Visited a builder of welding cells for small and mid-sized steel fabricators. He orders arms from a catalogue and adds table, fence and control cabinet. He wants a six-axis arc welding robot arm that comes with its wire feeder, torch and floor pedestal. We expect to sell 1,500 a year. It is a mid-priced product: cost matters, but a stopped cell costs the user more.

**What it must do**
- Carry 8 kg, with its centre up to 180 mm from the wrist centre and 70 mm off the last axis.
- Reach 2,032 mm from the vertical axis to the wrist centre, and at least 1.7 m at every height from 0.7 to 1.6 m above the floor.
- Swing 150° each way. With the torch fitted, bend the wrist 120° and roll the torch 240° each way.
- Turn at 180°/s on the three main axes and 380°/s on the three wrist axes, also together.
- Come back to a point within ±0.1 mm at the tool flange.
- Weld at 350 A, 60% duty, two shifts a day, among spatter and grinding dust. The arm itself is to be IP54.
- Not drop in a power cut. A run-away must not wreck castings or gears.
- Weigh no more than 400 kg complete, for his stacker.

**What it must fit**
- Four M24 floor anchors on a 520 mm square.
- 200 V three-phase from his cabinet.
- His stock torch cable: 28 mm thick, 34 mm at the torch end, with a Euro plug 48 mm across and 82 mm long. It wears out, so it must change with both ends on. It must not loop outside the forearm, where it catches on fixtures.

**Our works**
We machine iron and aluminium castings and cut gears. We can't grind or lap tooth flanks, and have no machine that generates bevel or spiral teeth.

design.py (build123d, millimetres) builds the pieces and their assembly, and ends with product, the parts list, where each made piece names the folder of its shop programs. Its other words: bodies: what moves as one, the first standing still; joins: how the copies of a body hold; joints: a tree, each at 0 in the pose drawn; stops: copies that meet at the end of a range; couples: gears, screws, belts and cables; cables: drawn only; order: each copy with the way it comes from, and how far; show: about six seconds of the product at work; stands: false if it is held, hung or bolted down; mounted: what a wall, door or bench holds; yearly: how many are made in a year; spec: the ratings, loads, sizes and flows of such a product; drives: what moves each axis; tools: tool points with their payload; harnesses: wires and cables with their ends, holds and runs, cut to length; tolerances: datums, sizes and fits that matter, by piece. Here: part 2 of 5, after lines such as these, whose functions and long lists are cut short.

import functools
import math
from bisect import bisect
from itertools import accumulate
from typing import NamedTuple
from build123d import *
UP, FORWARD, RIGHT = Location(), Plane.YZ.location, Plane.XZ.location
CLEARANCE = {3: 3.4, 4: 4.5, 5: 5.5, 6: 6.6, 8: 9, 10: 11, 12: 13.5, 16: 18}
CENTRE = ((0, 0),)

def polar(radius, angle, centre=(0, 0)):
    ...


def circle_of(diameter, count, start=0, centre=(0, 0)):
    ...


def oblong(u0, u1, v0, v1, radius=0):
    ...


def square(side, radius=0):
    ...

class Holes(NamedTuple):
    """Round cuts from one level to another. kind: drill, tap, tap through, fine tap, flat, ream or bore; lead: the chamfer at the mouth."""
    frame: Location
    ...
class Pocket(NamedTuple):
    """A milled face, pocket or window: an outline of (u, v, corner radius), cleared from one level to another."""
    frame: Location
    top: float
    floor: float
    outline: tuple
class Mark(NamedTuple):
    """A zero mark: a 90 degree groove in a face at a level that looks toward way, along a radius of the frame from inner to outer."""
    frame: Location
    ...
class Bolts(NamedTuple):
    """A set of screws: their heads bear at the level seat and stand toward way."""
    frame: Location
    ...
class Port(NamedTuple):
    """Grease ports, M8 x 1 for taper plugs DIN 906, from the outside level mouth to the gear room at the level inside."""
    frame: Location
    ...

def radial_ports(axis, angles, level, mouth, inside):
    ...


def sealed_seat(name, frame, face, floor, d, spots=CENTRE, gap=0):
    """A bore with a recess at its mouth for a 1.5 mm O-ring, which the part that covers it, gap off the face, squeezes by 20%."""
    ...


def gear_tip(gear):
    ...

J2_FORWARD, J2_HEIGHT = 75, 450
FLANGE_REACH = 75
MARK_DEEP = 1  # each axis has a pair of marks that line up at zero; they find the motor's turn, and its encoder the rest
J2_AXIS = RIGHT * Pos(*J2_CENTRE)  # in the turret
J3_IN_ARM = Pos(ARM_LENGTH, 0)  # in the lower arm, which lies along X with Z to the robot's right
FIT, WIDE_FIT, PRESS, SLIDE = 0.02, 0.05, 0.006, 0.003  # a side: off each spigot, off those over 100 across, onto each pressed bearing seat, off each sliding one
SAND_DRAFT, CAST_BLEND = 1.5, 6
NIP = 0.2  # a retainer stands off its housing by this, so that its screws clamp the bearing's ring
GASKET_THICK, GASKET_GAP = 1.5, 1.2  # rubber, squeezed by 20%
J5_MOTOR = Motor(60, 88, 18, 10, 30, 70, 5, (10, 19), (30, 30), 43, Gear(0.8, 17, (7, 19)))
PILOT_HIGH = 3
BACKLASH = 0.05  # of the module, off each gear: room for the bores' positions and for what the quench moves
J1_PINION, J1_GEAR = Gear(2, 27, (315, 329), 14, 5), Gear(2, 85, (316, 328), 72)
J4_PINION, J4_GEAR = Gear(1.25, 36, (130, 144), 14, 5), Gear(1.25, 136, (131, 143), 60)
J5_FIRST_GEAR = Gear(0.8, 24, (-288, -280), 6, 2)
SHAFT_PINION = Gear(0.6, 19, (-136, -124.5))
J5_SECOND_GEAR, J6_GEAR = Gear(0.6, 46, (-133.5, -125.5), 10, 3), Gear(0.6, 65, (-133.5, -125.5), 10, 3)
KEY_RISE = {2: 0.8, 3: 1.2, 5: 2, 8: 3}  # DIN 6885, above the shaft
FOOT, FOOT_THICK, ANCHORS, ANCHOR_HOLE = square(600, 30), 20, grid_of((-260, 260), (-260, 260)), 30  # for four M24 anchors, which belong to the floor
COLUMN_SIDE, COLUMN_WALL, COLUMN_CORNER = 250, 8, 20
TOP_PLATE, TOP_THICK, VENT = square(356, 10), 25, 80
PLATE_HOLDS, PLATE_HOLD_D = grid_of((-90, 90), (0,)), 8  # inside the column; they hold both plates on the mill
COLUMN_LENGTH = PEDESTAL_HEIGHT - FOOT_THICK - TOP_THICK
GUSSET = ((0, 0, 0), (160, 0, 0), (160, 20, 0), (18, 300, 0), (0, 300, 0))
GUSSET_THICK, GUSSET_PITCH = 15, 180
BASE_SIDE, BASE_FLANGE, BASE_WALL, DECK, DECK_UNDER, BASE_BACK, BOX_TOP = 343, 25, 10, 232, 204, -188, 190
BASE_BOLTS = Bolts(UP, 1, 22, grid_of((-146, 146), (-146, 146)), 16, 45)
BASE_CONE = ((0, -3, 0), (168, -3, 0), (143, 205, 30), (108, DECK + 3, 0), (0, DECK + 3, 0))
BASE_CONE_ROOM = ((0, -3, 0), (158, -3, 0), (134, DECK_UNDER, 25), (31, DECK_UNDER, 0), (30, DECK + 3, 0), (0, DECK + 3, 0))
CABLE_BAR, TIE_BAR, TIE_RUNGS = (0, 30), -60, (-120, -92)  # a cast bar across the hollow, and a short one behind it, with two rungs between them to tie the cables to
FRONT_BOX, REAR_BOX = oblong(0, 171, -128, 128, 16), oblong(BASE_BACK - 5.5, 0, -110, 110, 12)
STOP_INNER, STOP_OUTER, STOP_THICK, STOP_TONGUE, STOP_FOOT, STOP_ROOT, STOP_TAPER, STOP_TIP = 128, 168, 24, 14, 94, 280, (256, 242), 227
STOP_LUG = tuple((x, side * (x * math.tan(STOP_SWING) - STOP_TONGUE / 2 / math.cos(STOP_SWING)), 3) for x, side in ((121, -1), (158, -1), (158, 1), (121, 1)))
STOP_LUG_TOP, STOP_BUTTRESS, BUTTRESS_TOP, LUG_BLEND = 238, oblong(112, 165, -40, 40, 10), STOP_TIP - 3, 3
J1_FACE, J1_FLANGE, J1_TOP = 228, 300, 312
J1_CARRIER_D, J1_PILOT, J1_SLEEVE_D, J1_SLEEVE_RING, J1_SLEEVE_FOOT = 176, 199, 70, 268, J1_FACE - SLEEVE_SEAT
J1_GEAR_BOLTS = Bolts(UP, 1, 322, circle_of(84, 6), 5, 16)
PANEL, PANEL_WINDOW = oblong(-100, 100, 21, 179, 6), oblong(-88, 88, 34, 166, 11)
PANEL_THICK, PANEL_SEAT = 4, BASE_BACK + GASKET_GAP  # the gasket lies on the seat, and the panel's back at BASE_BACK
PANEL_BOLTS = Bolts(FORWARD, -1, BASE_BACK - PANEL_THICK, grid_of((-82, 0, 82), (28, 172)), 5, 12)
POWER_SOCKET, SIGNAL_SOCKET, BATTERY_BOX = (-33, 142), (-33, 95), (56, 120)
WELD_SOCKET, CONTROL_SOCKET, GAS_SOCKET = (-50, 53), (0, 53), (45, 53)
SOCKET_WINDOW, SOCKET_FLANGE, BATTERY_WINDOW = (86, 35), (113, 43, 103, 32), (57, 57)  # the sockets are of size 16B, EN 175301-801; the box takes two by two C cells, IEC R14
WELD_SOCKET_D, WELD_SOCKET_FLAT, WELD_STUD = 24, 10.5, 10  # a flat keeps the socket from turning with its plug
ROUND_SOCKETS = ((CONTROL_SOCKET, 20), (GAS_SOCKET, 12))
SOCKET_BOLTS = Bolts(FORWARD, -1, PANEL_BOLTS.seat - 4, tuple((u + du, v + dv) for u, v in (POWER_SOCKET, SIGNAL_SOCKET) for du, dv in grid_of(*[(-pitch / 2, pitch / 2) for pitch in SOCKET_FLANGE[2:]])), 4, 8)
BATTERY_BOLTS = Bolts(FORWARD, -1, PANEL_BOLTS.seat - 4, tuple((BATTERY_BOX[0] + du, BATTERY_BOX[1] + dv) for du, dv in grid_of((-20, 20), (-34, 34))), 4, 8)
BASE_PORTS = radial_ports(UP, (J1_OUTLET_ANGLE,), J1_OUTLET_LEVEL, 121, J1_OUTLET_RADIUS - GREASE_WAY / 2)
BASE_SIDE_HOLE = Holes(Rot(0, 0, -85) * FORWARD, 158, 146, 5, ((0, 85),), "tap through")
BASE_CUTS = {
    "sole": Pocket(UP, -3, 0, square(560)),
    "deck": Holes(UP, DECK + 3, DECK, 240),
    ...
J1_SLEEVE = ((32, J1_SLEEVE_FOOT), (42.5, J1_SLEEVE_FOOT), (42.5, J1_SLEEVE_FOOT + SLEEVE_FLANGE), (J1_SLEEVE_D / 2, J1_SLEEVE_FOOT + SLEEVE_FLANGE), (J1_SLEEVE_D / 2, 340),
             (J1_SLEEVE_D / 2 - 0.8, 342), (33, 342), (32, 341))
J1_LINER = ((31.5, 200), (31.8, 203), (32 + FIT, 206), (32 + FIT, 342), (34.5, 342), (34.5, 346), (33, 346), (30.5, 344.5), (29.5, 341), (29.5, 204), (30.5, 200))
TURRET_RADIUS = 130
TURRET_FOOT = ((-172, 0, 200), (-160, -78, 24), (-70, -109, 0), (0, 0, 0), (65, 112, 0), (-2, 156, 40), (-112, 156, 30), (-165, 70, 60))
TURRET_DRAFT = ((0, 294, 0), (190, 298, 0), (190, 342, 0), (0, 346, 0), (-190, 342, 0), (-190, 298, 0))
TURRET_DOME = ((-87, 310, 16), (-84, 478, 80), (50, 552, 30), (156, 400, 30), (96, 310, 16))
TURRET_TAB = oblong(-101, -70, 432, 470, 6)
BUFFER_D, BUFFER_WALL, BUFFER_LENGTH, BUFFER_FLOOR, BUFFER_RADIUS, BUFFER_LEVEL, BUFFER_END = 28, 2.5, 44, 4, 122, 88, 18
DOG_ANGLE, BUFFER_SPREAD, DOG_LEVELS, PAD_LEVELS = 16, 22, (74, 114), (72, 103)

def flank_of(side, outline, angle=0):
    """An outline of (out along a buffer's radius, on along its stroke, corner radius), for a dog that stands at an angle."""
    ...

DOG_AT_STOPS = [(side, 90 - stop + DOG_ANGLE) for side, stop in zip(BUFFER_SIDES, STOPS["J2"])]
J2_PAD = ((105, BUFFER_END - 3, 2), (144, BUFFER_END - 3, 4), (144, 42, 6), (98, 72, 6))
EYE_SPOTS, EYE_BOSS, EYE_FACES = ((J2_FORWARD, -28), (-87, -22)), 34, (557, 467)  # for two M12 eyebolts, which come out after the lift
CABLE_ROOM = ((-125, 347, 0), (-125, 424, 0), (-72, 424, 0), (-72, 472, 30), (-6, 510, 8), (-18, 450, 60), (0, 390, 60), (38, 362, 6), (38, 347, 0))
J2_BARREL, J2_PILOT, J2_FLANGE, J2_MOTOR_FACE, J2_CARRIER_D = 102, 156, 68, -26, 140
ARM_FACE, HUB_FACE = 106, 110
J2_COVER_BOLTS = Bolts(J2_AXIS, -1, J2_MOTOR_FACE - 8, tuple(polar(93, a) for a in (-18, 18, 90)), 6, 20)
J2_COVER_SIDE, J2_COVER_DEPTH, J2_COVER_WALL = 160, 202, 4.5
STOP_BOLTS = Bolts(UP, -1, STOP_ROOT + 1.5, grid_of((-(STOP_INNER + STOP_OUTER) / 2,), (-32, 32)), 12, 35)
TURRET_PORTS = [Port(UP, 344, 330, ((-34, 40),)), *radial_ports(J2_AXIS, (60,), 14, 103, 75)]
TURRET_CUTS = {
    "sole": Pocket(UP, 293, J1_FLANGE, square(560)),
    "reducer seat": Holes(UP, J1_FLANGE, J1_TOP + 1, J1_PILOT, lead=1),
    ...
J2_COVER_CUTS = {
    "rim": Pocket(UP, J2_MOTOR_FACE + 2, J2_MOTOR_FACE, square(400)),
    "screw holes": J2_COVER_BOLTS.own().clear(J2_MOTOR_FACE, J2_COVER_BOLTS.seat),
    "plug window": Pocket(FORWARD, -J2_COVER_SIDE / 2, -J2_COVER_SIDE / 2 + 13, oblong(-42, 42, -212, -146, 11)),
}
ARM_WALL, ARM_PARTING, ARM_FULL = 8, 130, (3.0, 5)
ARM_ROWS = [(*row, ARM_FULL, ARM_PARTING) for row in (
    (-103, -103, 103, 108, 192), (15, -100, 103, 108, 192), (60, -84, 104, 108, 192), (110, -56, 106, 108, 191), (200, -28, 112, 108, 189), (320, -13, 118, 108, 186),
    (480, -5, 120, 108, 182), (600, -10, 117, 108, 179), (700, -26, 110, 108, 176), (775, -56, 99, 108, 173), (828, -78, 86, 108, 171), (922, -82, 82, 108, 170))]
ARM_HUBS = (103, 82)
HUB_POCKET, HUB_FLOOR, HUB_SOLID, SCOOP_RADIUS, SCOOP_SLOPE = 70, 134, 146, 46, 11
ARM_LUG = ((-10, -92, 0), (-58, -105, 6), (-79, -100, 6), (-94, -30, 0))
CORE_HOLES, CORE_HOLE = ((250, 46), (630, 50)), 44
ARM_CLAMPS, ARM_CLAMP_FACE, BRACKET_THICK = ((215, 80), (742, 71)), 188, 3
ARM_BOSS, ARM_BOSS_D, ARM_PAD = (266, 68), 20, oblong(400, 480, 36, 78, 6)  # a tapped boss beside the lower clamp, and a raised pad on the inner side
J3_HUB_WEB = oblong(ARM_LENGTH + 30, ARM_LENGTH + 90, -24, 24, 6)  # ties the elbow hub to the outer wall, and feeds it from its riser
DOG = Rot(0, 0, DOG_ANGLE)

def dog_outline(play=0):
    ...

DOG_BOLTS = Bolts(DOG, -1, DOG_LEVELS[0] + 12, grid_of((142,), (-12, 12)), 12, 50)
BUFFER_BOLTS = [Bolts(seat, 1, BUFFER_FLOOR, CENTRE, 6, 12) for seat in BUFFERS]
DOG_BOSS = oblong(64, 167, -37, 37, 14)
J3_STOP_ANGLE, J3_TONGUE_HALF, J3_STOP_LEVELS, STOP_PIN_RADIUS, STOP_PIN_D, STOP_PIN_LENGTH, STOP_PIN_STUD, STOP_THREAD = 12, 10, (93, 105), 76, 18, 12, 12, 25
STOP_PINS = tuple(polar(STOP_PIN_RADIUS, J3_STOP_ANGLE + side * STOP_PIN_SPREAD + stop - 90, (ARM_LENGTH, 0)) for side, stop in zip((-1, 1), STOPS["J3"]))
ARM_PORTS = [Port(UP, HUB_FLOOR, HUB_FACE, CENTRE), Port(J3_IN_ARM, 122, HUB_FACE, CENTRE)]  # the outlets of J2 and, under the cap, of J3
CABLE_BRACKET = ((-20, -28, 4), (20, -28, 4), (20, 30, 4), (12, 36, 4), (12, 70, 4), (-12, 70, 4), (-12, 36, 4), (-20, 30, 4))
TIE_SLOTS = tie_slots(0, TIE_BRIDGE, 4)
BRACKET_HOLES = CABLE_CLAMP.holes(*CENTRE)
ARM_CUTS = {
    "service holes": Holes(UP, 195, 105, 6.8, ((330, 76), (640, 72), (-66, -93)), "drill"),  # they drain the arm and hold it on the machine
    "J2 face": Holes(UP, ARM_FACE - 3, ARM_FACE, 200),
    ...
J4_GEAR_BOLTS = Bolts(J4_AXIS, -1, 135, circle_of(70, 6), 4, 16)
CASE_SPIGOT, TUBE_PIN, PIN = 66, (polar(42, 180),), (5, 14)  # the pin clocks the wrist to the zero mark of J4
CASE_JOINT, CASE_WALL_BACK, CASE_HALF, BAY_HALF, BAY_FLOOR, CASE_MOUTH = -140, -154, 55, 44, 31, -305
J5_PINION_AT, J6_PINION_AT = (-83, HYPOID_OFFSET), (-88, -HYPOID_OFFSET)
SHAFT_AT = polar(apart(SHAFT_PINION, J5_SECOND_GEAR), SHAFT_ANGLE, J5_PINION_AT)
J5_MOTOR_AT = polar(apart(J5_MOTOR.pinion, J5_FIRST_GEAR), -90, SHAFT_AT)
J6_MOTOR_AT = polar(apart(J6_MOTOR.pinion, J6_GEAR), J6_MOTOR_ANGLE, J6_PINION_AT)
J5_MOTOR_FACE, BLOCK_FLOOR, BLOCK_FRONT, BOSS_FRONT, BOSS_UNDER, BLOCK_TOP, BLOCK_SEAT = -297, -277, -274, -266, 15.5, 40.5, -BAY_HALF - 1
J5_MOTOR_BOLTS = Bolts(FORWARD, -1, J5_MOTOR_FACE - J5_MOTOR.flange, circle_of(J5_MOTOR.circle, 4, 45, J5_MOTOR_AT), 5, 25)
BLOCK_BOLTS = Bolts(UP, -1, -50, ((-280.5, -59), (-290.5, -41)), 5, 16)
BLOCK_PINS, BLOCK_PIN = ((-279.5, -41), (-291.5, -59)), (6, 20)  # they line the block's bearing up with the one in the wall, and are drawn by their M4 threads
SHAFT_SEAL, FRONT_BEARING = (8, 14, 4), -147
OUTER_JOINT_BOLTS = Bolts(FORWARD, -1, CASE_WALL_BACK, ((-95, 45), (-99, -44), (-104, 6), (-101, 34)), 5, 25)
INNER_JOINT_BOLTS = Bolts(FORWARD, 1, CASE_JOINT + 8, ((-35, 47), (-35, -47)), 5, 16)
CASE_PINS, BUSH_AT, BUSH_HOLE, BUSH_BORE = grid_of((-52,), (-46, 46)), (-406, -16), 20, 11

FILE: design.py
BLOCK_CUTS = {
    "relief for the cover": Pocket(FORWARD, J5_MOTOR_FACE, BOSS_FRONT + 1, oblong(-122, -64.5, -72, -23, 8.5)),
    "motor seat": Holes(FORWARD, J5_MOTOR_FACE, J5_MOTOR_FACE + PILOT_HIGH + 1, J5_MOTOR.pilot, (J5_MOTOR_AT,), lead=0.3),
    "gear room": Holes(FORWARD, J5_MOTOR_FACE, BLOCK_FLOOR, 23, (SHAFT_AT,)),
    "pinion room": Holes(FORWARD, J5_MOTOR_FACE + PILOT_HIGH + 1, BLOCK_FLOOR, 18, (J5_MOTOR_AT,)),
    "shaft hole": Holes(FORWARD, BLOCK_FLOOR, BOSS_FRONT, 11, (SHAFT_AT,), "drill"),
    "bearing seat": Holes(FORWARD, BLOCK_FLOOR, BLOCK_FLOOR + 5, 13 - 2 * PRESS, (SHAFT_AT,), lead=0.3),
    "motor threads": J5_MOTOR_BOLTS.tapped(J5_MOTOR_FACE),
    "step": Pocket(FORWARD, BOSS_FRONT, BLOCK_FRONT, oblong(-125, -5, -70, BOSS_UNDER, 11)),
    "seal seat": Holes(FORWARD, BOSS_FRONT, BOSS_FRONT - SHAFT_SEAL[2], SHAFT_SEAL[1], (SHAFT_AT,), lead=0.3),
    "threads": BLOCK_BOLTS.tapped(BLOCK_SEAT),
    "pin holes": Holes(UP, BLOCK_SEAT, BLOCK_SEAT + BLOCK_PIN[1] / 2, BLOCK_PIN[0] - 0.02, BLOCK_PINS, "ream"),
}
HUB_RADIUS, HUB_INNER, HUB_OUTER, RING_ROOM_D, RING_ROOM_FLOOR, FRONT_PARTING = 59, 58.5, 101, 94, 70.5, 84
FRONT_PLAN = ((CASE_JOINT - 3.5, -CASE_HALF, 0), (-112, -CASE_HALF, 30), (-74, -44, 40), (-20, -48, 0), (-20, 48, 0), (-74, 44, 40), (-112, CASE_HALF, 30), (CASE_JOINT - 3.5, CASE_HALF, 0))
GEAR_ROOM_FLOOR, PINION_SHOULDER, PINION_BEARING, REAR_TAPER = -123, -63, (12, 28, 9), -114
LOCK_THREAD, FINE_PITCH = 30, 1  # a threaded ring clamps both outer rings and their spacer against the shoulder, and takes the pinion's thrust to the rear
# Each ring is tightened to 70 N m with thread lock, and a brass-tipped set screw bears on its thread
LOCK_SCREWS, LOCK_BOSS = [Bolts(RIGHT, -1, -y - LOCK_THREAD / 2 - 8, ((-119, z),), 4, 8, "ISO4026") for y, z in (J5_PINION_AT, J6_PINION_AT)], 48
LOCK_SCREW_CUTS = {f"{axis} set screw {name}": holes for axis, bolts in zip(("J5", "J6"), LOCK_SCREWS)
                   for name, holes in (("way", bolts.clear(LOCK_BOSS, bolts.seat - 2)), ("thread", bolts.tapped(bolts.seat - 2, bolts.seat + bolts.length + 1)))}
J5_BEARING, J6_BEARING = (60, 76, 8), (70, 86, 8)  # crossed rollers
J5_RETAINER_BOLTS = Bolts(RIGHT, -1, HUB_INNER - 5, circle_of(88, 8, 22.5), 4, 16, "ISO10642")
GEAR_COVER_BOLTS = Bolts(RIGHT, 1, HUB_OUTER + 3, circle_of(105, 6, 0), 4, 12)
COUNTERSINK = 9.1
WRIST_PORTS = [Port(UP, CASE_HALF - 1, J5_PINION_AT[1] + 15, ((-132, J5_PINION_AT[0]),)), *radial_ports(RIGHT, (270,), FRONT_PARTING, HUB_RADIUS - 0.5, RING_ROOM_D / 2)]
FRONT_CASE_CUTS = {
    "joint face": Pocket(FORWARD, CASE_JOINT - 4, CASE_JOINT, oblong(-200, 60, -140, 140)),
    "J6 gear room": Holes(FORWARD, CASE_JOINT, GEAR_ROOM_FLOOR, 41.5, (J6_PINION_AT,)),
    "J5 gear room": Holes(FORWARD, CASE_JOINT, GEAR_ROOM_FLOOR, 33, (J5_PINION_AT,)),
    "pinion rooms": Holes(FORWARD, CASE_JOINT, GEAR_ROOM_FLOOR, 16, (SHAFT_AT, J6_MOTOR_AT)),
    "grease way": Holes(FORWARD, CASE_JOINT, GEAR_ROOM_FLOOR, 16, ((-85, 2),)),
    "pinion holes": Holes(FORWARD, GEAR_ROOM_FLOOR, -32, 20, (J5_PINION_AT, J6_PINION_AT), "drill"),
    "lock ring threads": Holes(FORWARD, GEAR_ROOM_FLOOR, REAR_TAPER, LOCK_THREAD, (J5_PINION_AT, J6_PINION_AT), "fine tap"),
    "bearing seats": Holes(FORWARD, REAR_TAPER, PINION_SHOULDER, PINION_BEARING[1] + 0.01, (J5_PINION_AT, J6_PINION_AT), lead=0.3),
    "joint threads": OUTER_JOINT_BOLTS.tapped(CASE_JOINT),
    "joint holes": INNER_JOINT_BOLTS.clear(CASE_JOINT, CASE_JOINT + 14),
    "pin holes": Holes(FORWARD, CASE_JOINT, CASE_JOINT + 14, PIN[0] + 0.01, CASE_PINS, "ream"),
    "inner face": Holes(RIGHT, HUB_INNER - 2, HUB_INNER, 124),
    "flange back": Pocket(RIGHT, 20, 46, oblong(INNER_JOINT_BOLTS.seat, -100, -80, 80)),
    **sealed_seat("main bearing", RIGHT, HUB_INNER, HUB_INNER + J5_BEARING[2], J5_BEARING[1], gap=NIP),
    "hub hole": Holes(RIGHT, HUB_INNER + J5_BEARING[2], RING_ROOM_FLOOR + 3, 71),
    "retainer threads": J5_RETAINER_BOLTS.tapped(HUB_INNER, RING_ROOM_FLOOR),
    "zero mark": Mark(RIGHT, HUB_INNER, -1, 90, 51, HUB_RADIUS + 1),
    "cover face": Holes(RIGHT, 116, HUB_OUTER, 2 * HUB_RADIUS + 2),
    **sealed_seat("cover", RIGHT, HUB_OUTER, RING_ROOM_FLOOR, RING_ROOM_D),
    "cover threads": GEAR_COVER_BOLTS.tapped(HUB_OUTER),
}
GEAR_COVER = ((42, HUB_OUTER - 2.8), (RING_ROOM_D / 2 - 0.5, HUB_OUTER - 2.8), (RING_ROOM_D / 2 - WIDE_FIT, HUB_OUTER - 2.3), (RING_ROOM_D / 2 - WIDE_FIT, HUB_OUTER), (HUB_RADIUS - 1, HUB_OUTER), (HUB_RADIUS - 1, HUB_OUTER + 5), (HUB_RADIUS - 3, HUB_OUTER + 7),
              (46, HUB_OUTER + 7), (36, HUB_OUTER + 12), (0, HUB_OUTER + 12), (0, HUB_OUTER + 6), (34, HUB_OUTER + 6), (42, HUB_OUTER + 1))

# ---- Wrist gearing. The hypoid pinions are two-start worms on face rings ----
# The worms are case-hardened and polished. No flank can be ground or lapped, so the rings are cut from steel that comes hard, teeth last, and are never quenched
WORM_TIP, WORM_ROOT, WORM_LEAD, WORM_STARTS, WORM_GROOVE, WORM_FLANK = 8, 5.2, 10, 2, 1.4, 20
J5_WORM, J6_WORM = (-44.5, -30.5), (-29, -9)
NECK_RADIUS, NECK_LENGTH, NECK_SLOPE, NECK_BLEND, SHANK_RADIUS = WORM_ROOT - 0.1, 5, 30, 8, 8.5  # the thread runs out in a short neck, which blends into the shank
RING_TOOTH, RING_GAP_DEPTH, RING_BELOW = 3, 3.2, 8.5
J5_RING_TEETH, J6_RING_TEETH = 36, 28
J5_ROOT, J6_ROOT = -J5_PINION_AT[0] - RING_BELOW, -J6_PINION_AT[0] - RING_BELOW
# One tooth gap, as the worm rolls it out with 0.01 to 0.02 of play: radius, then the angles of its two flanks at the root and at the top.
J5_GAP = ((36.0, 80.56, 84.14, 78.46, 85.64), (39.5, 75.68, 78.58, 73.46, 80.51), (43.0, 70.39, 72.97, 68.08, 75.19), (46.5, 64.80, 67.23, 62.42, 69.60))
J6_GAP = ((22.5, 83.56, 87.46, 80.62, 89.00), (25.5, 80.12, 83.07, 76.99, 87.14), (28.5, 75.59, 78.76, 72.35, 82.68), (32.0, 69.47, 73.02, 66.17, 76.63))
BEVEL_MODULE, BEVEL_DRIVER, BEVEL_DRIVEN, BEVEL_FACE, BEVEL_BACKLASH = 2.75, 32, 28, 9, 0.1
PLATE_FACE, PLATE_PILOT, CUP_RADIUS, CUP_ROOM_D, CUP_TOP = 47, 42, 58.5, 94, 26.5
BEVEL_BACK, BEVEL_BEARING = 44, (20, 37, 12)  # two tapered roller bearings, back to back
SHAFT_HEX, HEX_TIGHT, J6_HEX_FOOT, J6_HUB_TOP, HUB_D, SHAFT_WASHER = 16, 0.02, 80, 91, 25, (13, 24, 2.5)  # the J6 ring is centred by the ground seat of its shaft, and driven by a hexagon above that
RING_SHIM, BEVEL_SHIM = (60.1, 65, 1), (20.1, HUB_D, 1)  # each is ground to the thickness that its mesh is gauged to need
RING_FACE, RING_SHOULDER, J6_HUB = HUB_INNER + 2 * NIP, HUB_INNER + J5_BEARING[2] + RING_SHIM[2], J5_ROOT + BEVEL_SHIM[2]
BEVEL_SEATS, CUP_SEAT = (BEVEL_BACK + BEVEL_SHIM[2], J5_ROOT - BEVEL_BEARING[2]), BEVEL_BEARING[1] / 2 - PRESS
BEVEL_SPACER = oblong(10.05, HUB_D / 2, BEVEL_SEATS[0] + BEVEL_BEARING[2], BEVEL_SEATS[1])
PLATE_BOLTS = Bolts(RIGHT, -1, 50, circle_of(51, 6), 4, 16)
PLATE_PIN, PLATE_TOP = (polar(25.5, 30),), HUB_INNER - 6
CUP_BOLTS = Bolts(RIGHT, -1, PLATE_TOP - 20, tuple(polar(52.7, a) for a in (70, 125, 180, 235, 290)), 4, 20)
J5_DISC, J6_PILOT_BORE = 71, BEVEL_BEARING[0] - 2 * PRESS
J5_RING = ((CUP_SEAT + 0.3, BEVEL_SEATS[0]), (PLATE_PILOT / 2 - 0.5, BEVEL_SEATS[0]), (PLATE_PILOT / 2 - FIT, BEVEL_SEATS[0] + 0.5), (PLATE_PILOT / 2 - FIT, RING_FACE), (29.5, RING_FACE), (30, RING_FACE + 0.5), (30, RING_SHOULDER),
           (32.5, RING_SHOULDER), (32.5, J5_DISC), (45.5, J5_DISC), (45.5, J5_ROOT + RING_TOOTH), (37, J5_ROOT + RING_TOOTH), (37, J5_ROOT), (CUP_SEAT + 0.3, J5_ROOT), (CUP_SEAT, J5_ROOT - 0.5), (CUP_SEAT, BEVEL_SEATS[1]),
           (16, BEVEL_SEATS[1]), (16, BEVEL_SEATS[0] + BEVEL_BEARING[2]), (CUP_SEAT, BEVEL_SEATS[0] + BEVEL_BEARING[2]), (CUP_SEAT, BEVEL_SEATS[0] + 0.5))
J6_RING = ((J6_PILOT_BORE / 2, J6_HUB), (HUB_D / 2, J6_HUB), (HUB_D / 2, 75.8), (31, 75.8), (31, J6_ROOT + RING_TOOTH), (23.5, J6_ROOT + RING_TOOTH), (23.5, J6_ROOT), (HUB_D / 2, J6_ROOT, 1),
           (HUB_D / 2, J6_HUB_TOP), (SHAFT_HEX / 2 - 0.1, J6_HUB_TOP), (SHAFT_HEX / 2 - 0.1, J6_HEX_FOOT), (J6_PILOT_BORE / 2, J6_HEX_FOOT))
WRIST_PLATE = ((PLATE_PILOT / 2, PLATE_BOLTS.seat), (30, PLATE_BOLTS.seat), (30, 45), (44, 45), (44, 43.5), (CUP_ROOM_D / 2 - 0.5, 43.5), (CUP_ROOM_D / 2 - FIT, 44), (CUP_ROOM_D / 2 - FIT, PLATE_FACE), (CUP_RADIUS, PLATE_FACE),
               (CUP_RADIUS, PLATE_TOP), (32.5, PLATE_TOP), (32.5, HUB_INNER - 1), (32, HUB_INNER), (PLATE_PILOT / 2, HUB_INNER))
J5_RETAINER = ((36.5, HUB_INNER - 5), (50.5, HUB_INNER - 5), (51, HUB_INNER - 4.5), (51, HUB_INNER - NIP), (J5_BEARING[1] / 2, HUB_INNER - NIP), (J5_BEARING[1] / 2, HUB_INNER), (35.4, HUB_INNER), (35.4, HUB_INNER - 1.5), (36.5, HUB_INNER - 1.5))
# The nut clamps the gear solid on the pinion's shoulder, flush with the rear inner ring; the spacer is ground to the length that preloads the pair.
SPACER_REAR, SPACER_FRONT, NEEDLE, NEEDLE_SHOULDER = REAR_TAPER + PINION_BEARING[2], PINION_SHOULDER - PINION_BEARING[2], (12, 18, 12), -83
NEEDLE_SEAT, SPACER_RADIUS = NEEDLE[1] / 2 - 0.012, PINION_BEARING[1] / 2 - 0.01  # 18 N6, DIN 618
PINION_SPACER = ((NEEDLE_SEAT, SPACER_REAR + 1.5), (11, SPACER_REAR + 1), (11, SPACER_REAR), (13.5, SPACER_REAR), (SPACER_RADIUS, SPACER_REAR + 0.5), (SPACER_RADIUS, SPACER_FRONT - 0.5), (13.5, SPACER_FRONT),
                 (11, SPACER_FRONT), (11, SPACER_FRONT - 1), (8.2, SPACER_FRONT - 1), (8.2, NEEDLE_SHOULDER), (NEEDLE_SEAT, NEEDLE_SHOULDER))
LOCK_RING = ((9.5, GEAR_ROOM_FLOOR), (LOCK_THREAD / 2 - 0.6, GEAR_ROOM_FLOOR), (LOCK_THREAD / 2, GEAR_ROOM_FLOOR + 0.6), (LOCK_THREAD / 2, REAR_TAPER - 3.6), (13.8, REAR_TAPER - 2.4), (13.8, REAR_TAPER),
             (11, REAR_TAPER), (11, REAR_TAPER - 1), (9.5, REAR_TAPER - 1))
LOCK_RING_HOLES = Holes(UP, GEAR_ROOM_FLOOR, GEAR_ROOM_FLOOR + 4, 2.5, circle_of(24, 6), "drill")  # for a pin spanner
PINION_KEY, SHAFT_KEY = (3, -130.7, -114.7), (2, -285.5, -277.5)  # width, and both ends
LONG_SHAFT = ((0, -293), (2, -293), (2.5, -292.5), (2.5, -288), (1.9, -288), (1.9, -286.7), (3, -286.7), (3, -272), (3.5, -272), (4, -271), (4, FRONT_BEARING + 5.3),
              (4.8, FRONT_BEARING + 5.3), (4.8, SHAFT_PINION.levels[0]), *gear_tip(SHAFT_PINION), (0, SHAFT_PINION.levels[1]))

# ---- Wrist body and flange ----
BARREL_RADIUS, BARREL_BACK, BARREL_FACE, PASSAGE = 52, 27, 64, 50
J6_RETAINER_BOLTS = Bolts(FORWARD, 1, 67.5, circle_of(95, 6, 30), 3, 10)
FLANGE_BOLTS = Bolts(FORWARD, 1, 70, circle_of(60, 6, 30), 4, 20)
TOOL_BOLTS = Bolts(FORWARD, 1, 88, circle_of(64, 6), 4, 20)
TOOL_PIN, TOOL_PIN_LEVELS = (polar(32, 15),), (FLANGE_REACH - 5, 86)  # an insulating pin clocks the adapter to the flange
TORCH_PIN, TORCH_PIN_LEVELS = (polar(32, 90),), (96, 106)  # and a steel one the torch to the adapter
WRIST_BODY_PORTS = radial_ports(FORWARD, (0,), 50, BARREL_RADIUS - 0.5, 41)
WRIST_BODY_CUTS = {
    "front face": Holes(FORWARD, BARREL_FACE + 4, BARREL_FACE, 120),
    **sealed_seat("bearing", FORWARD, BARREL_FACE, BARREL_FACE - J6_BEARING[2], J6_BEARING[1], gap=NIP),
    "gear room": Holes(FORWARD, BARREL_FACE - J6_BEARING[2], 33, 82.6),
    "seal seat": Holes(FORWARD, 33, 30, 58),
    "passage": Holes(FORWARD, 30, BARREL_BACK - 2, 54),
    "retainer threads": J6_RETAINER_BOLTS.tapped(BARREL_FACE),
    "plate face": Holes(RIGHT, BARREL_RADIUS + 1, PLATE_FACE, 2 * CUP_RADIUS + 1),
    **sealed_seat("cup", RIGHT, PLATE_FACE, 30, CUP_ROOM_D),
    "cup holes": CUP_BOLTS.clear(PLATE_FACE, CUP_TOP),
    "cup counterbores": CUP_BOLTS.sunk(CUP_TOP - 1),
}
J6_RETAINER = ((40.4, BARREL_FACE), (J6_BEARING[1] / 2, BARREL_FACE), (J6_BEARING[1] / 2, BARREL_FACE + NIP), (BARREL_RADIUS, BARREL_FACE + NIP), (BARREL_RADIUS, 70), (BARREL_RADIUS - 1, 71), (41.5, 71), (41.5, 66), (40.4, 66))
TOOL_FLANGE = ((PASSAGE / 2, 60), (34.5, 60), (35, 60.5), (35, BARREL_FACE), (37.5, BARREL_FACE), (37.5, FLANGE_REACH - 1), (37, FLANGE_REACH), (PASSAGE / 2, FLANGE_REACH))

# ---- Torch; levels from the wrist centre ----
INSULATOR = ((37.5 + FIT, FLANGE_REACH - 2), (46, FLANGE_REACH - 2), (46, 84), (43 + FIT, 84), (43 + FIT, 81), (PASSAGE / 2 + 1.5, 81), (PASSAGE / 2 + 1.5, FLANGE_REACH), (37.5 + FIT, FLANGE_REACH))
CABLE_LINER = ((PASSAGE / 2 - 0.8, 24), (PASSAGE / 2 - 0.1, 24), (PASSAGE / 2 - 0.1, FLANGE_REACH), (PASSAGE / 2 + 1.3, FLANGE_REACH), (PASSAGE / 2 + 1.3, 80.8), (PASSAGE / 2 - 2, 80.8), (PASSAGE / 2 - 2, 27))
TORCH_ADAPTER = ((PASSAGE / 2 - 2, 81), (43, 81), (43, 85), (39 - FIT, 85), (39 - FIT, 100), (38, 101), (PASSAGE / 2 - 2, 101))
TORCH_SCREW_LEVEL, TORCH_SCREW_ANGLES = 93, (30, 150, 270)
TORCH_BODY = ((39, 85), (44, 85), (44, 172), (42, 174), (42, 182), (44, 184), (44, 190), (41, 192), (41, 200), (43, 202), (43, 208), (34, 214), (34, 236), (30, 240), (30, 262), (24, 268), (24, 292), (10, 292), (10, 200), (23, 190), (23, 101), (39, 101))
NECK_START, NECK_STRAIGHT, NECK_BEND, NECK_ANGLE, NECK_END, NECK_D = 270, 230, 100, 22, 125, 20


# ---- Features ----
def sketch_of(outline):
    """A polygon of (u, v) or (u, v, corner radius)."""
    corners = [corner[:2] for corner in outline]
    clockwise = sum(a[0] * b[1] - a[1] * b[0] for a, b in zip(corners, corners[1:] + corners[:1])) < 0
    with BuildSketch() as sketch:
        Polygon(*corners[::-1 if clockwise else 1], align=None)
        for u, v, *radius in outline:
            if radius and radius[0]:
                fillet(sketch.vertices().sort_by_distance((u, v, 0))[0], radius[0])
    return sketch.sketch.face()


def disc_of(radius, centre=(0, 0)):
    return Face(Wire.make_circle(radius, Plane((*centre, 0))))


def turn(profile, frame=UP, mode=Mode.ADD):
    """Revolves an outline of (radius, level) about the frame's Z."""
    return revolve(frame * RIGHT * sketch_of(profile), Axis.Z.located(frame), mode=mode)


def raise_from(outline, low, high, frame=UP, mode=Mode.ADD):
    """Extrudes an outline from one level to another."""
    face = outline if isinstance(outline, Face) else sketch_of(outline)
    return extrude(frame * Pos(0, 0, low) * face, high - low, dir=Axis.Z.located(frame).direction, mode=mode)


def post(d, low, high, spots=CENTRE, frame=UP, mode=Mode.ADD):
    with Locations(*[frame * Pos(u, v, (low + high) / 2) for u, v in spots]):
        Cylinder(d / 2, abs(high - low), mode=mode)


def drafted(outline, parting, ends, frame=UP, draft=SAND_DRAFT, edge=0):
    """A cast block, widest at the parting level, that leans in toward each end level, where its edge is rounded."""
    face = outline if isinstance(outline, Face) else sketch_of(outline)
    with BuildPart() as block:
        for end in ends:
            half = Solid.extrude_taper(face, (0, 0, abs(end - parting)), draft)
            half = half.fillet(edge, half.faces().sort_by(Axis.Z)[-1].edges()) if edge else half
            add(Pos(0, 0, parting) * (half if end > parting else half.mirror(Plane.XY)))
    return frame * block.part.solid()


def blend(part, radius):
    """Rounds the inside corners of the cast shape that is being built."""
    def inside_corner(edge):
        middle = edge @ 0.5
        one, other = ([face.normal_at(middle) for face in part.faces() if edge in face.edges()] * 2)[:2]
        return one.dot(other) < 0.97 and part.solid().is_inside(middle + (one - other).normalized() * 0.3)

    fillet(part.edges().filter_by(inside_corner), radius)


def lying(profile, frame):
    """A round cast body whose axis lies in the parting plane, the frame's XZ; both its ends lean in from that plane."""
    low, high, far = min(corner[1] for corner in profile), max(corner[1] for corner in profile), max(corner[0] for corner in profile) + 1
    lean = far * math.tan(math.radians(SAND_DRAFT))
    with BuildPart() as barrel:
        turn(profile, frame)
        raise_from(((0, low), (far, low + lean), (far, high - lean), (0, high), (-far, high - lean), (-far, low + lean)), -far, far, frame * FORWARD, Mode.INTERSECT)
    return barrel.part


def room_of(feature):
    """The solids that a mark, a pocket or a set of holes takes away."""
    if isinstance(feature, Mark):
        with BuildPart() as groove:
            raise_from(((0, feature.floor), (MARK_DEEP, feature.top), (-MARK_DEEP, feature.top)), feature.inner, feature.outer, FORWARD)
            for end in (feature.inner, feature.outer):
                turn(((0, feature.floor), (MARK_DEEP, feature.top), (0, feature.top)), Pos(end, 0))
        return [feature.frame * Rot(0, 0, feature.angle) * groove.part.solid()]
    if isinstance(feature, Pocket):
        return [feature.frame * Pos(0, 0, feature.top) * Solid.extrude(sketch_of(feature.outline), (0, 0, feature.floor - feature.top))]
    way, radius = math.copysign(1, feature.top - feature.floor), feature.d / 2
    mouth = ((radius, feature.top - way * feature.lead), (radius + feature.lead, feature.top)) if feature.lead else ((radius, feature.top),)
    hole = Solid.revolve(RIGHT * sketch_of(((0, feature.floor), (radius, feature.floor), *mouth, (0, feature.top))), 360, Axis.Z)
    return [feature.frame * Pos(u, v) * hole for u, v in feature.spots]


def cut(*features):
    """Takes holes and pockets out of the part that is being built."""
    for feature in features:
        add(room_of(feature), mode=Mode.SUBTRACT)


def machined(skin, rooms, cuts, ports=()):
    """A casting: its outside, less what the cores leave hollow, less the faces, seats and holes that are cut."""
    with BuildPart() as casting:
        add(skin)
        for room in rooms:
            add(room, mode=Mode.SUBTRACT)
        cut(*cuts.values(), *[holes for port in ports for holes in port.cuts()])
    return casting.part


def ring_groove(d, level):
    """The groove for a 2 mm O-ring in a spigot of diameter d, ISO 3601-2."""
    turn(oblong(d / 2 - 1.5, d / 2 + 1, level - 1.5, level + 1.5), mode=Mode.SUBTRACT)


def teeth_of(gear):
    """The outline of a spur gear with 20 degree involute teeth, a tooth on +X."""
    pitch, pressure = gear.module * gear.teeth / 2, math.radians(20)
    base, root, tip = pitch * math.cos(pressure), pitch - 1.25 * gear.module, pitch + gear.module

    def half(radius):
        roll = math.acos(min(base / radius, 1))
        return math.degrees((math.pi / 2 - BACKLASH) / gear.teeth + math.tan(pressure) - pressure - math.tan(roll) + roll)

    start, step, edges = max(base, root), 360 / gear.teeth, []
    for k in range(gear.teeth):
        for side in (-1, 1):
            edges.append(Edge.make_three_point_arc(*[polar(r, k * step + side * half(r)) for r in (start, pitch, tip)]))
            if start > root:
                edges.append(Edge.make_line(polar(root, k * step + side * half(root)), polar(start, k * step + side * half(root))))
        edges.append(Edge.make_line(polar(tip, k * step - half(tip)), polar(tip, k * step + half(tip))))
        edges.append(Edge.make_line(polar(root, k * step + half(root)), polar(root, (k + 1) * step - half(root))))
    return Face(Wire(edges))


def gear_blank(gear, hub_d=0, hub_end=0, flare=0):
    """The turned outline of a gear, with a hub on its upper side."""
    (low, high), bore = gear.levels, gear.bore / 2
    top = ((hub_d / 2 + flare, high), (hub_d / 2, hub_end), (bore + 0.3, hub_end), (bore, hub_end - 0.3)) if hub_d else ((bore, high),)
    return (bore, low), *gear_tip(gear), *top


def hob(gear):
    """Cuts the teeth into the blank that is being built."""
    gaps = disc_of(gear.module * (gear.teeth + 4) / 2) - teeth_of(gear)
    raise_from(gaps.face(), *gear.levels, mode=Mode.SUBTRACT)


def keyway_top(gear):
    return gear.bore / 2 + KEY_RISE[gear.key] + 0.2


def keyway(gear):
    raise_from(oblong(0, keyway_top(gear), -gear.key / 2, gear.key / 2), gear.levels[0] - 1, gear.levels[1] + 20, mode=Mode.SUBTRACT)


def key_slot(d, width, low, high, mode=Mode.SUBTRACT, over=1):
    """The seat of a parallel key in a shaft of diameter d, on +X."""
    with BuildSketch(Plane.YZ.offset(d / 2 + KEY_RISE[width] - width)) as slot:
        with Locations((0, (low + high) / 2)):
            SlotOverall(high - low, width, rotation=90)
    extrude(slot.sketch, width + over, mode=mode)


def ring_curves(rows, root, hand):
    """The edges of one tooth gap of a hypoid ring: two at its root, two at its top."""
    return [Edge.make_spline([Vector(*polar(row[0], hand * row[k]), root + RING_GAP_DEPTH * (k > 2)) for row in rows], parameters=list(range(len(rows)))) for k in (1, 2, 3, 4)]


def ring_gap(rows, root, hand):
    """The flanks run straight from the root curves to the top curves."""
    curves = ring_curves(rows, root, hand)
    return Solid.make_loft([Wire([a, Edge.make_line(a @ 1, b @ 1), b, Edge.make_line(b @ 0, a @ 0)]) for a, b in (curves[:2], curves[2:])], ruled=True)


def bevel_point(teeth, mate, out, scale=1.0):
    """(radius, level) of a point on a bevel gear's back cone, out beyond the pitch cone, drawn toward the apex by scale."""
    cone = math.atan2(teeth, mate)
    return scale * (BEVEL_MODULE * teeth / 2 + out * math.cos(cone)), scale * (BEVEL_MODULE * mate / 2 - out * math.sin(cone))


def bevel_rim(teeth, mate, back):
    """The outline of a bevel gear's toothed rim: toe tip, heel tip, and down the back cone to the level back."""
    toe = 1 - BEVEL_FACE / (BEVEL_MODULE * math.hypot(teeth, mate) / 2)
    under = (BEVEL_MODULE * mate / 2 - back) / math.sin(math.atan2(teeth, mate))
    return bevel_point(teeth, mate, BEVEL_MODULE, toe), bevel_point(teeth, mate, BEVEL_MODULE), bevel_point(teeth, mate, under)


def bevel_flank(teeth, mate, side):
    """One flank of the gap on +X of a straight bevel gear, from root to tip: the involute of its back cone."""
    pitch, pressure, points = BEVEL_MODULE * teeth / 2 / math.cos(math.atan2(teeth, mate)), math.radians(20), []
    for out in (-BEVEL_MODULE, 0, 1.15 * BEVEL_MODULE):
        roll = math.acos(min(pitch * math.cos(pressure) / (pitch + out), 1))
        angle = (math.pi * BEVEL_MODULE + BEVEL_BACKLASH) / 4 / pitch - math.tan(pressure) + pressure + math.tan(roll) - roll
        radius, level = bevel_point(teeth, mate, (pitch + out) * math.cos(angle) - pitch)
        points.append(Vector(radius, side * (pitch + out) * math.sin(angle), level))
    return points


def bevel_edges(teeth, mate, share=1.0):
    """A gap's flank, round root and other flank, at a share of the way from the apex to the heel."""
    a, b = ([share * corner for corner in bevel_flank(teeth, mate, side)] for side in (1, -1))
    radius, level = bevel_point(teeth, mate, -1.3 * BEVEL_MODULE, share)
    return [Edge.make_three_point_arc(*corners) for corners in (a[::-1], (a[0], (radius, 0, level), b[0]), b)]


def bevel_gap(teeth, mate):
    ends = [bevel_edges(teeth, mate, share) for share in (0.742, 1.04)]
    return Solid.make_loft([Wire([*edges, Edge.make_line(edges[2] @ 1, edges[0] @ 0)]) for edges in ends], ruled=True)


def gash(gap, count):
    with PolarLocations(0, count):
        add(gap, mode=Mode.SUBTRACT)

# ---- Lofted bodies ----
def section(x, y0, y1, z0, z1, n, mid, slope):
    """The outline across X at x: y0 to y1 wide at height mid, z0 to z1 high; n is how full it is above and below."""
    y, half, edges = (y0 + y1) / 2, (y1 - y0) / 2, []
    for high, power in zip((z1 - mid, z0 - mid), n):
        lean = min(slope * abs(high), 0.6 * half)
        turns = [k * math.pi / 400 for k in range(401)]
        rise = [abs(math.sin(t)) ** (2 / power) if 0 < k < 400 else 0 for k, t in enumerate(turns)]
        fine = [Vector(x, y + (half - lean * r) * math.copysign(abs(math.cos(t)) ** (2 / power), math.cos(t)), mid + high * r) for t, r in zip(turns, rise)]
        run = [0, *accumulate((b - a).length for a, b in zip(fine, fine[1:]))]
        spots = [(bisect(run, s := run[-1] * k / 12) - 1, s) for k in range(1, 12)]
        points = [fine[0], *(fine[i] + (fine[i + 1] - fine[i]) * ((s - run[i]) / (run[i + 1] - run[i])) for i, s in spots), fine[-1]]
        ways = [Vector(0, -lean, way * high).normalized() * (run[-1] / 12) for way in (1, -1)]
        edges.append(Edge.make_spline(points, ways, parameters=list(range(13)), scale=False))
    return Wire(edges)


def barrel_end(row, depth):
    """Rows that close an end as a barrel about Z."""
    x, y0, y1, z0, z1, n, mid = row
    y, out = (y0 + y1) / 2, []
    for f in (0.12, 0.2, 0.3, 0.4, 0.5, 0.6, 0.7, 0.8, 0.87, 0.93, 0.97, 0.99, 1):
        fz = 1 - (1 - f) ** 4 * 1.3
        out.append((x + depth * (1 - math.sqrt(1 - f * f)), y + (y0 - y) * f, y + (y1 - y) * f, mid + (z0 - mid) * fz, mid + (z1 - mid) * fz, n, mid))
    return out


def even(rows, count=40):
    """Rows at even steps, on curves that pass through the given ones and never overshoot them."""
    flat = [(*r[:5], *r[5], r[6]) for r in rows]
    steps = [math.hypot(b[0] - a[0], max(abs(v - u) for u, v in zip(a[1:5], b[1:5]))) for a, b in zip(flat, flat[1:])]
    rates = [[(v - u) / h for u, v in zip(a, b)] for a, b, h in zip(flat, flat[1:], steps)]
    slopes = [rates[0], *([2 * p * q / (p + q) if p * q > 0 else 0 for p, q in zip(a, b)] for a, b in zip(rates, rates[1:])), rates[-1]]
    out = []
    for i in range(count):
        s, k = i * sum(steps) / (count - 1), 0
        while k < len(steps) - 1 and s > steps[k]:
            s, k = s - steps[k], k + 1
        t, h = s / steps[k], steps[k]
        r = [(1 + 2 * t) * (1 - t) ** 2 * a + t * (1 - t) ** 2 * h * p + t * t * (3 - 2 * t) * b + t * t * (t - 1) * h * q for a, b, p, q in zip(flat[k], flat[k + 1], slopes[k], slopes[k + 1])]
        out.append((*r[:5], (r[5], r[6]), r[7]))
    return out


def body(rows, start, end, wall=0):
    """A smooth solid along X through rows, closed by barrels of the radii start and end. With wall: the room inside."""
    if wall:
        def slope(k, i):
            a, b = rows[max(k - 1, 0)], rows[min(k + 1, len(rows) - 1)]
            return (b[i] - a[i]) / (b[0] - a[0])
        rows = [(r[0], *(r[i] + wall * math.hypot(1, slope(k, i)) * (1 if i % 2 else -1) for i in range(1, 5)), *r[5:]) for k, r in enumerate(rows)]
    first, last = (rows[0][0] + wall, *rows[0][1:]), (rows[-1][0] - wall, *rows[-1][1:])
    rows = even(barrel_end(first, start - wall) + rows[1:-1] + barrel_end(last, wall - end)[::-1])
    near = [(rows[max(k - 1, 0)], rows[min(k + 1, len(rows) - 1)]) for k in range(len(rows))]
    steep = [min(math.hypot(1, max(abs(b[1] - a[1]), abs(b[2] - a[2])) / (b[0] - a[0])), 4) for a, b in near]
    return Solid.make_loft([section(*r, math.tan(math.radians(SAND_DRAFT)) * s) for r, s in zip(rows, steep)])


# ---- Pedestal ----
def make_pedestal_foot():
    with BuildPart() as foot:
        raise_from(FOOT, 0, FOOT_THICK)
        post(ANCHOR_HOLE, 0, FOOT_THICK, ANCHORS, mode=Mode.SUBTRACT)
        post(VENT, 0, FOOT_THICK, mode=Mode.SUBTRACT)
        post(PLATE_HOLD_D, 0, FOOT_THICK, PLATE_HOLDS, mode=Mode.SUBTRACT)
    return foot.part


def make_pedestal_column():
    with BuildPart() as column:
        raise_from(square(COLUMN_SIDE, COLUMN_CORNER), 0, COLUMN_LENGTH)
        raise_from(square(COLUMN_SIDE - 2 * COLUMN_WALL, COLUMN_CORNER - COLUMN_WALL), 0, COLUMN_LENGTH, mode=Mode.SUBTRACT)
    return column.part


def make_pedestal_gusset():
    with BuildPart() as gusset:
        raise_from(GUSSET, 0, GUSSET_THICK)
    return gusset.part


def make_pedestal_top():
    with BuildPart() as plate:
        raise_from(TOP_PLATE, -TOP_THICK, 0)
        post(VENT, -TOP_THICK, 0, mode=Mode.SUBTRACT)
        post(PLATE_HOLD_D, -TOP_THICK, 0, PLATE_HOLDS, mode=Mode.SUBTRACT)
        cut(BASE_BOLTS.tapped(0, -TOP_THICK))
    return plate.part


# ---- Base ----
@functools.cache
def base_skin():
    with BuildPart() as stop:
        add(drafted(STOP_BUTTRESS, BOX_TOP - 8, [BUTTRESS_TOP], edge=1.5))
        add(drafted(STOP_LUG, BUTTRESS_TOP, [STOP_LUG_TOP + 3], draft=1))
        fillet(stop.faces().filter_by(Plane.XY).sort_by(Axis.Z)[1].inner_wires()[0].edges(), LUG_BLEND)
    with BuildPart() as skin:
        turn(BASE_CONE)
        add(drafted(FRONT_BOX, -3, [BOX_TOP], edge=6))
        add(drafted(REAR_BOX, -3, [BOX_TOP], draft=1.1, edge=6))
        blend(skin.part, 10)
        add(drafted(square(BASE_SIDE, 24), -3, [BASE_FLANGE], edge=3))
        add(stop.part)
    return skin.part


@functools.cache
def base_rooms():
    with BuildPart() as room:
        turn(BASE_CONE_ROOM)
        add(drafted(oblong(0, 171 - BASE_WALL, -118, 118, 10), -3, [BOX_TOP - BASE_WALL], edge=5))
        add(drafted(oblong(BASE_BACK + 11, 0, -100, 100, 8), -3, [BOX_TOP - BASE_WALL], edge=5))
        raise_from(oblong(-7, 7, -9, 9, 4), -170, 170, RIGHT * Pos(*CABLE_BAR), Mode.SUBTRACT)
        raise_from(oblong(-7, 7, -9, 9, 4), -TIE_RUNGS[1] - 8, 170, RIGHT * Pos(TIE_BAR, CABLE_BAR[1]), Mode.SUBTRACT)
        for y in TIE_RUNGS:
            raise_from(oblong(-6, 6, -8, 8, 4), TIE_BAR, CABLE_BAR[0], FORWARD * Pos(y, CABLE_BAR[1]), Mode.SUBTRACT)
    return [room.part]


def make_base():
    return machined(base_skin(), base_rooms(), {**BASE_CUTS, "side thread": BASE_SIDE_HOLE}, BASE_PORTS)


def panel_openings():
    """Windows as faces, and round holes as (spot, diameter)."""
    windows = [sketch_of(oblong(u - w / 2, u + w / 2, v - h / 2, v + h / 2, 2)) for (u, v), (w, h) in ((POWER_SOCKET, SOCKET_WINDOW), (SIGNAL_SOCKET, SOCKET_WINDOW), (BATTERY_BOX, BATTERY_WINDOW))]
    keyed = Pos(*WELD_SOCKET) * (disc_of(WELD_SOCKET_D / 2 + 0.25) & sketch_of(oblong(-20, 20, -20, WELD_SOCKET_FLAT + 0.2))).face()
    return [*windows, keyed], [(spot, d + 0.5) for spot, d in ROUND_SOCKETS] + [(spot, CLEARANCE[PANEL_BOLTS.size]) for spot in PANEL_BOLTS.spots]


def make_connector_panel():
    windows, holes = panel_openings()
    with BuildPart() as panel:
        raise_from(PANEL, PANEL_BOLTS.seat, BASE_BACK)
        for window in windows:
            raise_from(window, PANEL_BOLTS.seat, BASE_BACK, mode=Mode.SUBTRACT)
        for spot, d in holes:
            cut(Holes(UP, PANEL_BOLTS.seat, BASE_BACK, d, (spot,)))
        cut(*[bolts.own().tapped(PANEL_BOLTS.seat, BASE_BACK) for bolts in (SOCKET_BOLTS, BATTERY_BOLTS)])
    return panel.part


def make_panel_gasket():
    with BuildPart() as gasket:
        raise_from(PANEL, PANEL_SEAT - GASKET_THICK, PANEL_SEAT)
        raise_from(PANEL_WINDOW, PANEL_SEAT - GASKET_THICK, PANEL_SEAT, mode=Mode.SUBTRACT)
        cut(PANEL_BOLTS.own().clear(PANEL_SEAT - GASKET_THICK, PANEL_SEAT))
    return gasket.part


def make_j1_cable_sleeve():
    with BuildPart() as sleeve:
        turn(J1_SLEEVE)
        ring_groove(J1_SLEEVE_D, J1_SLEEVE_RING)
    return sleeve.part


def make_j1_cable_liner():  # both harnesses twist in it, greased, clear of the sleeve and the casting
    with BuildPart() as liner:
        turn(J1_LINER)
    return liner.part


J1_STOP_SIDE = ((STOP_FOOT / 2, J1_FLANGE, 0), (STOP_FOOT / 2, STOP_ROOT, 2), (STOP_THICK / 2, STOP_ROOT, 8.5), (STOP_THICK / 2, STOP_TAPER[0], 8), (STOP_TONGUE / 2, STOP_TAPER[1], 8), (STOP_TONGUE / 2, STOP_TIP, 2))
J1_STOP = (*[(-u, v, radius) for u, v, radius in J1_STOP_SIDE], *J1_STOP_SIDE[::-1])
J1_STOP_CUTS = {"screw holes": STOP_BOLTS.clear(J1_FLANGE, STOP_ROOT), "spot faces": STOP_BOLTS.sunk(STOP_ROOT)}


def make_j1_stop():
    with BuildPart() as stop:
        raise_from(J1_STOP, -STOP_OUTER, -STOP_INNER, FORWARD)
        cut(*J1_STOP_CUTS.values())
    return stop.part


J1_GEAR_BLANK = (*gear_blank(J1_GEAR)[1:], (J1_GEAR.bore / 2, 318), (47, 318), (47, J1_GEAR.levels[0]))
J4_GEAR_BLANK = (*gear_blank(J4_GEAR)[:3], (39, J4_GEAR.levels[1]), (39, 141), (J4_GEAR.bore / 2, 141))
J1_PINION_BLANK, J4_PINION_BLANK = gear_blank(J1_PINION, 30, 339), gear_blank(J4_PINION, 30, 154)
J5_FIRST_BLANK = gear_blank(J5_FIRST_GEAR, 8.2, BLOCK_FLOOR, flare=3)
J5_SECOND_BLANK, J6_GEAR_BLANK = gear_blank(J5_SECOND_GEAR, 17, REAR_TAPER), gear_blank(J6_GEAR, 17, REAR_TAPER)
J1_SET_SCREW = Holes(FORWARD, 15, 7, 5, ((0, 332.5),), "tap through")
J4_SET_SCREW = Holes(FORWARD, 15, 7, 5, ((0, 149),), "tap through")
J1_GEAR_CUTS = (J1_GEAR_BOLTS.clear(J1_GEAR.levels[1], 318), J1_GEAR_BOLTS.sunk(J1_GEAR.levels[1])._replace(d=9))  # close counterbores leave a web to the bore that bears the quench
J4_GEAR_CUTS = (J4_GEAR_BOLTS.own().clear(J4_GEAR.levels[0], 141), J4_GEAR_BOLTS.own().sunk(J4_GEAR.levels[0]))


def spur_gear(gear, blank, *holes):
    with BuildPart() as wheel:
        turn(blank)
        hob(gear)
        if gear.key:
            keyway(gear)
        cut(*holes)
    return wheel.part


def make_j1_centre_gear():
    return spur_gear(J1_GEAR, J1_GEAR_BLANK, *J1_GEAR_CUTS)


def make_j1_pinion():
    return spur_gear(J1_PINION, J1_PINION_BLANK, J1_SET_SCREW)


# ---- Turret ----
@functools.cache
def turret_skin():
    with BuildPart() as foot:
        raise_from((disc_of(TURRET_RADIUS) + sketch_of(TURRET_FOOT)).face(), 290, 350)
        raise_from(TURRET_DRAFT, -200, 200, FORWARD, Mode.INTERSECT)
    with BuildPart() as skin:
        add(drafted(TURRET_DOME, 0, [62, -20], RIGHT, edge=12))
        add(drafted(disc_of(J2_BARREL + 2), 0, [J2_FLANGE + 3, J2_MOTOR_FACE + 3], J2_AXIS, edge=3))
        add(drafted(TURRET_TAB, 0, [52, -8], RIGHT, edge=3))
        blend(skin.part, CAST_BLEND)
        add(drafted((disc_of(J2_BARREL) & sketch_of(oblong(-110, 110, -78, 110))).face(), 0, [J2_MOTOR_FACE - 3], J2_AXIS))
        add(foot.part)
        for side, angle in DOG_AT_STOPS:
            add(drafted(flank_of(side, J2_PAD, angle), 0, [PAD_LEVELS[1]], J2_AXIS, draft=1, edge=1))
        add(drafted(oblong(J2_FORWARD - EYE_BOSS / 2 - 2, J2_FORWARD + EYE_BOSS / 2 + 2, 540, EYE_FACES[0] + 4, 4), 0, [50], RIGHT, edge=3))
    return skin.part


@functools.cache
def turret_rooms():
    with BuildPart() as gears:
        turn(((0, 290, 0), (96, 290, 0), (96, 310, 3), (86, 310, 0), (86, 327, 3), (33, 327, 0), (33, 349, 0), (0, 349, 0)))
        raise_from(CABLE_ROOM, 48, -40, RIGHT)
    with BuildPart() as reducer:
        turn(((0, 74, 0), (75, 74, 0), (75, -8, 8), (52, -8, 0), (52, -32, 0), (0, -32, 0)), J2_AXIS)
    return [gears.part, reducer.part]


def make_turret():
    return machined(turret_skin(), turret_rooms(), TURRET_CUTS, TURRET_PORTS)


def j2_cover_outline(inset=0):
    half = J2_COVER_SIDE / 2 - inset
    return (-half, -half, 22 - inset), (half, -half, 40 - inset), (half, half, 40 - inset), (-half, half, 30 - inset)


@functools.cache
def j2_cover_skin():
    rim = J2_MOTOR_FACE + 2
    with BuildPart() as skin:
        add(drafted(j2_cover_outline(), rim, [J2_MOTOR_FACE - J2_COVER_DEPTH], draft=1.2, edge=18))
        for u, v in J2_COVER_BOLTS.spots:
            add(Rot(0, 0, math.degrees(math.atan2(v, u))) * drafted(((76, -9, 0), (102, -9, 8), (102, 9, 8), (76, 9, 0)), rim, [J2_COVER_BOLTS.seat]))
    return skin.part


@functools.cache
def j2_cover_rooms():
    return [drafted(j2_cover_outline(J2_COVER_WALL), J2_MOTOR_FACE + 2, [J2_MOTOR_FACE - J2_COVER_DEPTH + J2_COVER_WALL], draft=1.2, edge=18 - J2_COVER_WALL)]


def make_j2_motor_cover():
    return machined(j2_cover_skin(), j2_cover_rooms(), J2_COVER_CUTS)


# ---- Lower arm ----
def scoop(radius):
    """The valley in which the shoulder pocket runs out along the arm."""
    return Pos(0, 0, 197) * Rot(0, 90 - SCOOP_SLOPE, 0) * Rot(0, 0, 180) * Pos(0, 8, 0) * Solid.make_cylinder(radius, 270)


def clamp_pad(spot):
    x, y = spot
    return oblong(x - 23, x + 23, y - 31, y + 29, 8)


@functools.cache
def arm_skin():
    with BuildPart() as skin:
        add(body(ARM_ROWS, *ARM_HUBS))
        for spot in ARM_CLAMPS:
            add(drafted(clamp_pad(spot), ARM_PARTING + 10, [ARM_CLAMP_FACE + 3], draft=2, edge=2))
        blend(skin.part, 3)
        add(drafted(disc_of(92), ARM_PARTING, [ARM_FACE - 3]))
        add(drafted(disc_of(72), ARM_PARTING, [ARM_FACE - 3], J3_IN_ARM))
        for spot in STOP_PINS:
            add(drafted(disc_of(STOP_PIN_D / 2 + 3, spot), ARM_FACE + 8, [ARM_FACE - 3]))
        add(drafted(disc_of(ARM_BOSS_D / 2, ARM_BOSS), ARM_CLAMP_FACE - 12, [ARM_CLAMP_FACE + 5]))
        add(drafted(ARM_PAD, ARM_FACE + 6, [ARM_FACE], edge=1))
        add(drafted(DOG_BOSS, ARM_FACE + 8, [ARM_FACE - 3], DOG))
        add(drafted(ARM_LUG, ARM_PARTING, [ARM_PARTING + 30], edge=3))
        turn(((0, HUB_FLOOR + 3, 0), (HUB_POCKET, HUB_FLOOR + 3, 3), (HUB_POCKET + 4, 200, 0), (0, 200, 0)), mode=Mode.SUBTRACT)
        add(scoop(SCOOP_RADIUS), mode=Mode.SUBTRACT)
    return skin.part


@functools.cache
def arm_rooms():
    with BuildPart() as room:
        add(body(ARM_ROWS, *ARM_HUBS, ARM_WALL))
        raise_from(oblong(-120, 88, -130, 130), 100, 200, mode=Mode.SUBTRACT)  # the shoulder hub is solid round its pocket
        add(scoop(SCOOP_RADIUS + ARM_WALL), mode=Mode.SUBTRACT)
        post(110, 100, HUB_SOLID, frame=J3_IN_ARM, mode=Mode.SUBTRACT)
        raise_from(J3_HUB_WEB, 100, 200, mode=Mode.SUBTRACT)
        post(STOP_PIN_D + 6, 100, HUB_SOLID, STOP_PINS, mode=Mode.SUBTRACT)
        raise_from(DOG_BOSS, 100, HUB_SOLID + 4, DOG, Mode.SUBTRACT)
        for spot in ARM_CLAMPS:
            raise_from(oblong(spot[0] - 14, spot[0] + 14, spot[1] - 30, 130, 6), 164, 200, mode=Mode.SUBTRACT)
        post(CORE_HOLE, 104, 125, CORE_HOLES)
        post(CORE_HOLE, ARM_PORTS[1].mouth, 174, frame=J3_IN_ARM)
    return [room.part]


def make_lower_arm():
    return machined(arm_skin(), arm_rooms(), ARM_CUTS, ARM_PORTS)


DOG_CUTS = {"screw holes": DOG_BOLTS.own().clear(DOG_LEVELS[0], DOG_LEVELS[1]), "counterbores": DOG_BOLTS.own().sunk(DOG_LEVELS[0])}
DOG_THREADS = [bolts.tapped(0) for bolts in BUFFER_BOLTS]
BUFFER = ((CLEARANCE[6] / 2, 0), (BUFFER_D / 2 - 0.5, 0), (BUFFER_D / 2, 0.5), (BUFFER_D / 2, BUFFER_LENGTH), (BUFFER_D / 2 - BUFFER_WALL, BUFFER_LENGTH), (BUFFER_D / 2 - BUFFER_WALL, BUFFER_FLOOR), (CLEARANCE[6] / 2, BUFFER_FLOOR))


def make_j2_stop():
    with BuildPart() as dog:
        raise_from(dog_outline(), *DOG_LEVELS)
        cut(*DOG_CUTS.values(), *DOG_THREADS)
    return dog.part


def make_stop_buffer():
    with BuildPart() as cup:
        turn(BUFFER)
    return cup.part


def make_cable_bracket():
    with BuildPart() as bracket:
        raise_from(CABLE_BRACKET, 0, BRACKET_THICK)
        post(CLEARANCE[6], 0, BRACKET_THICK, BRACKET_HOLES, mode=Mode.SUBTRACT)
        cut(*[Pocket(UP, BRACKET_THICK, 0, slot) for slot in TIE_SLOTS])
    return bracket.part
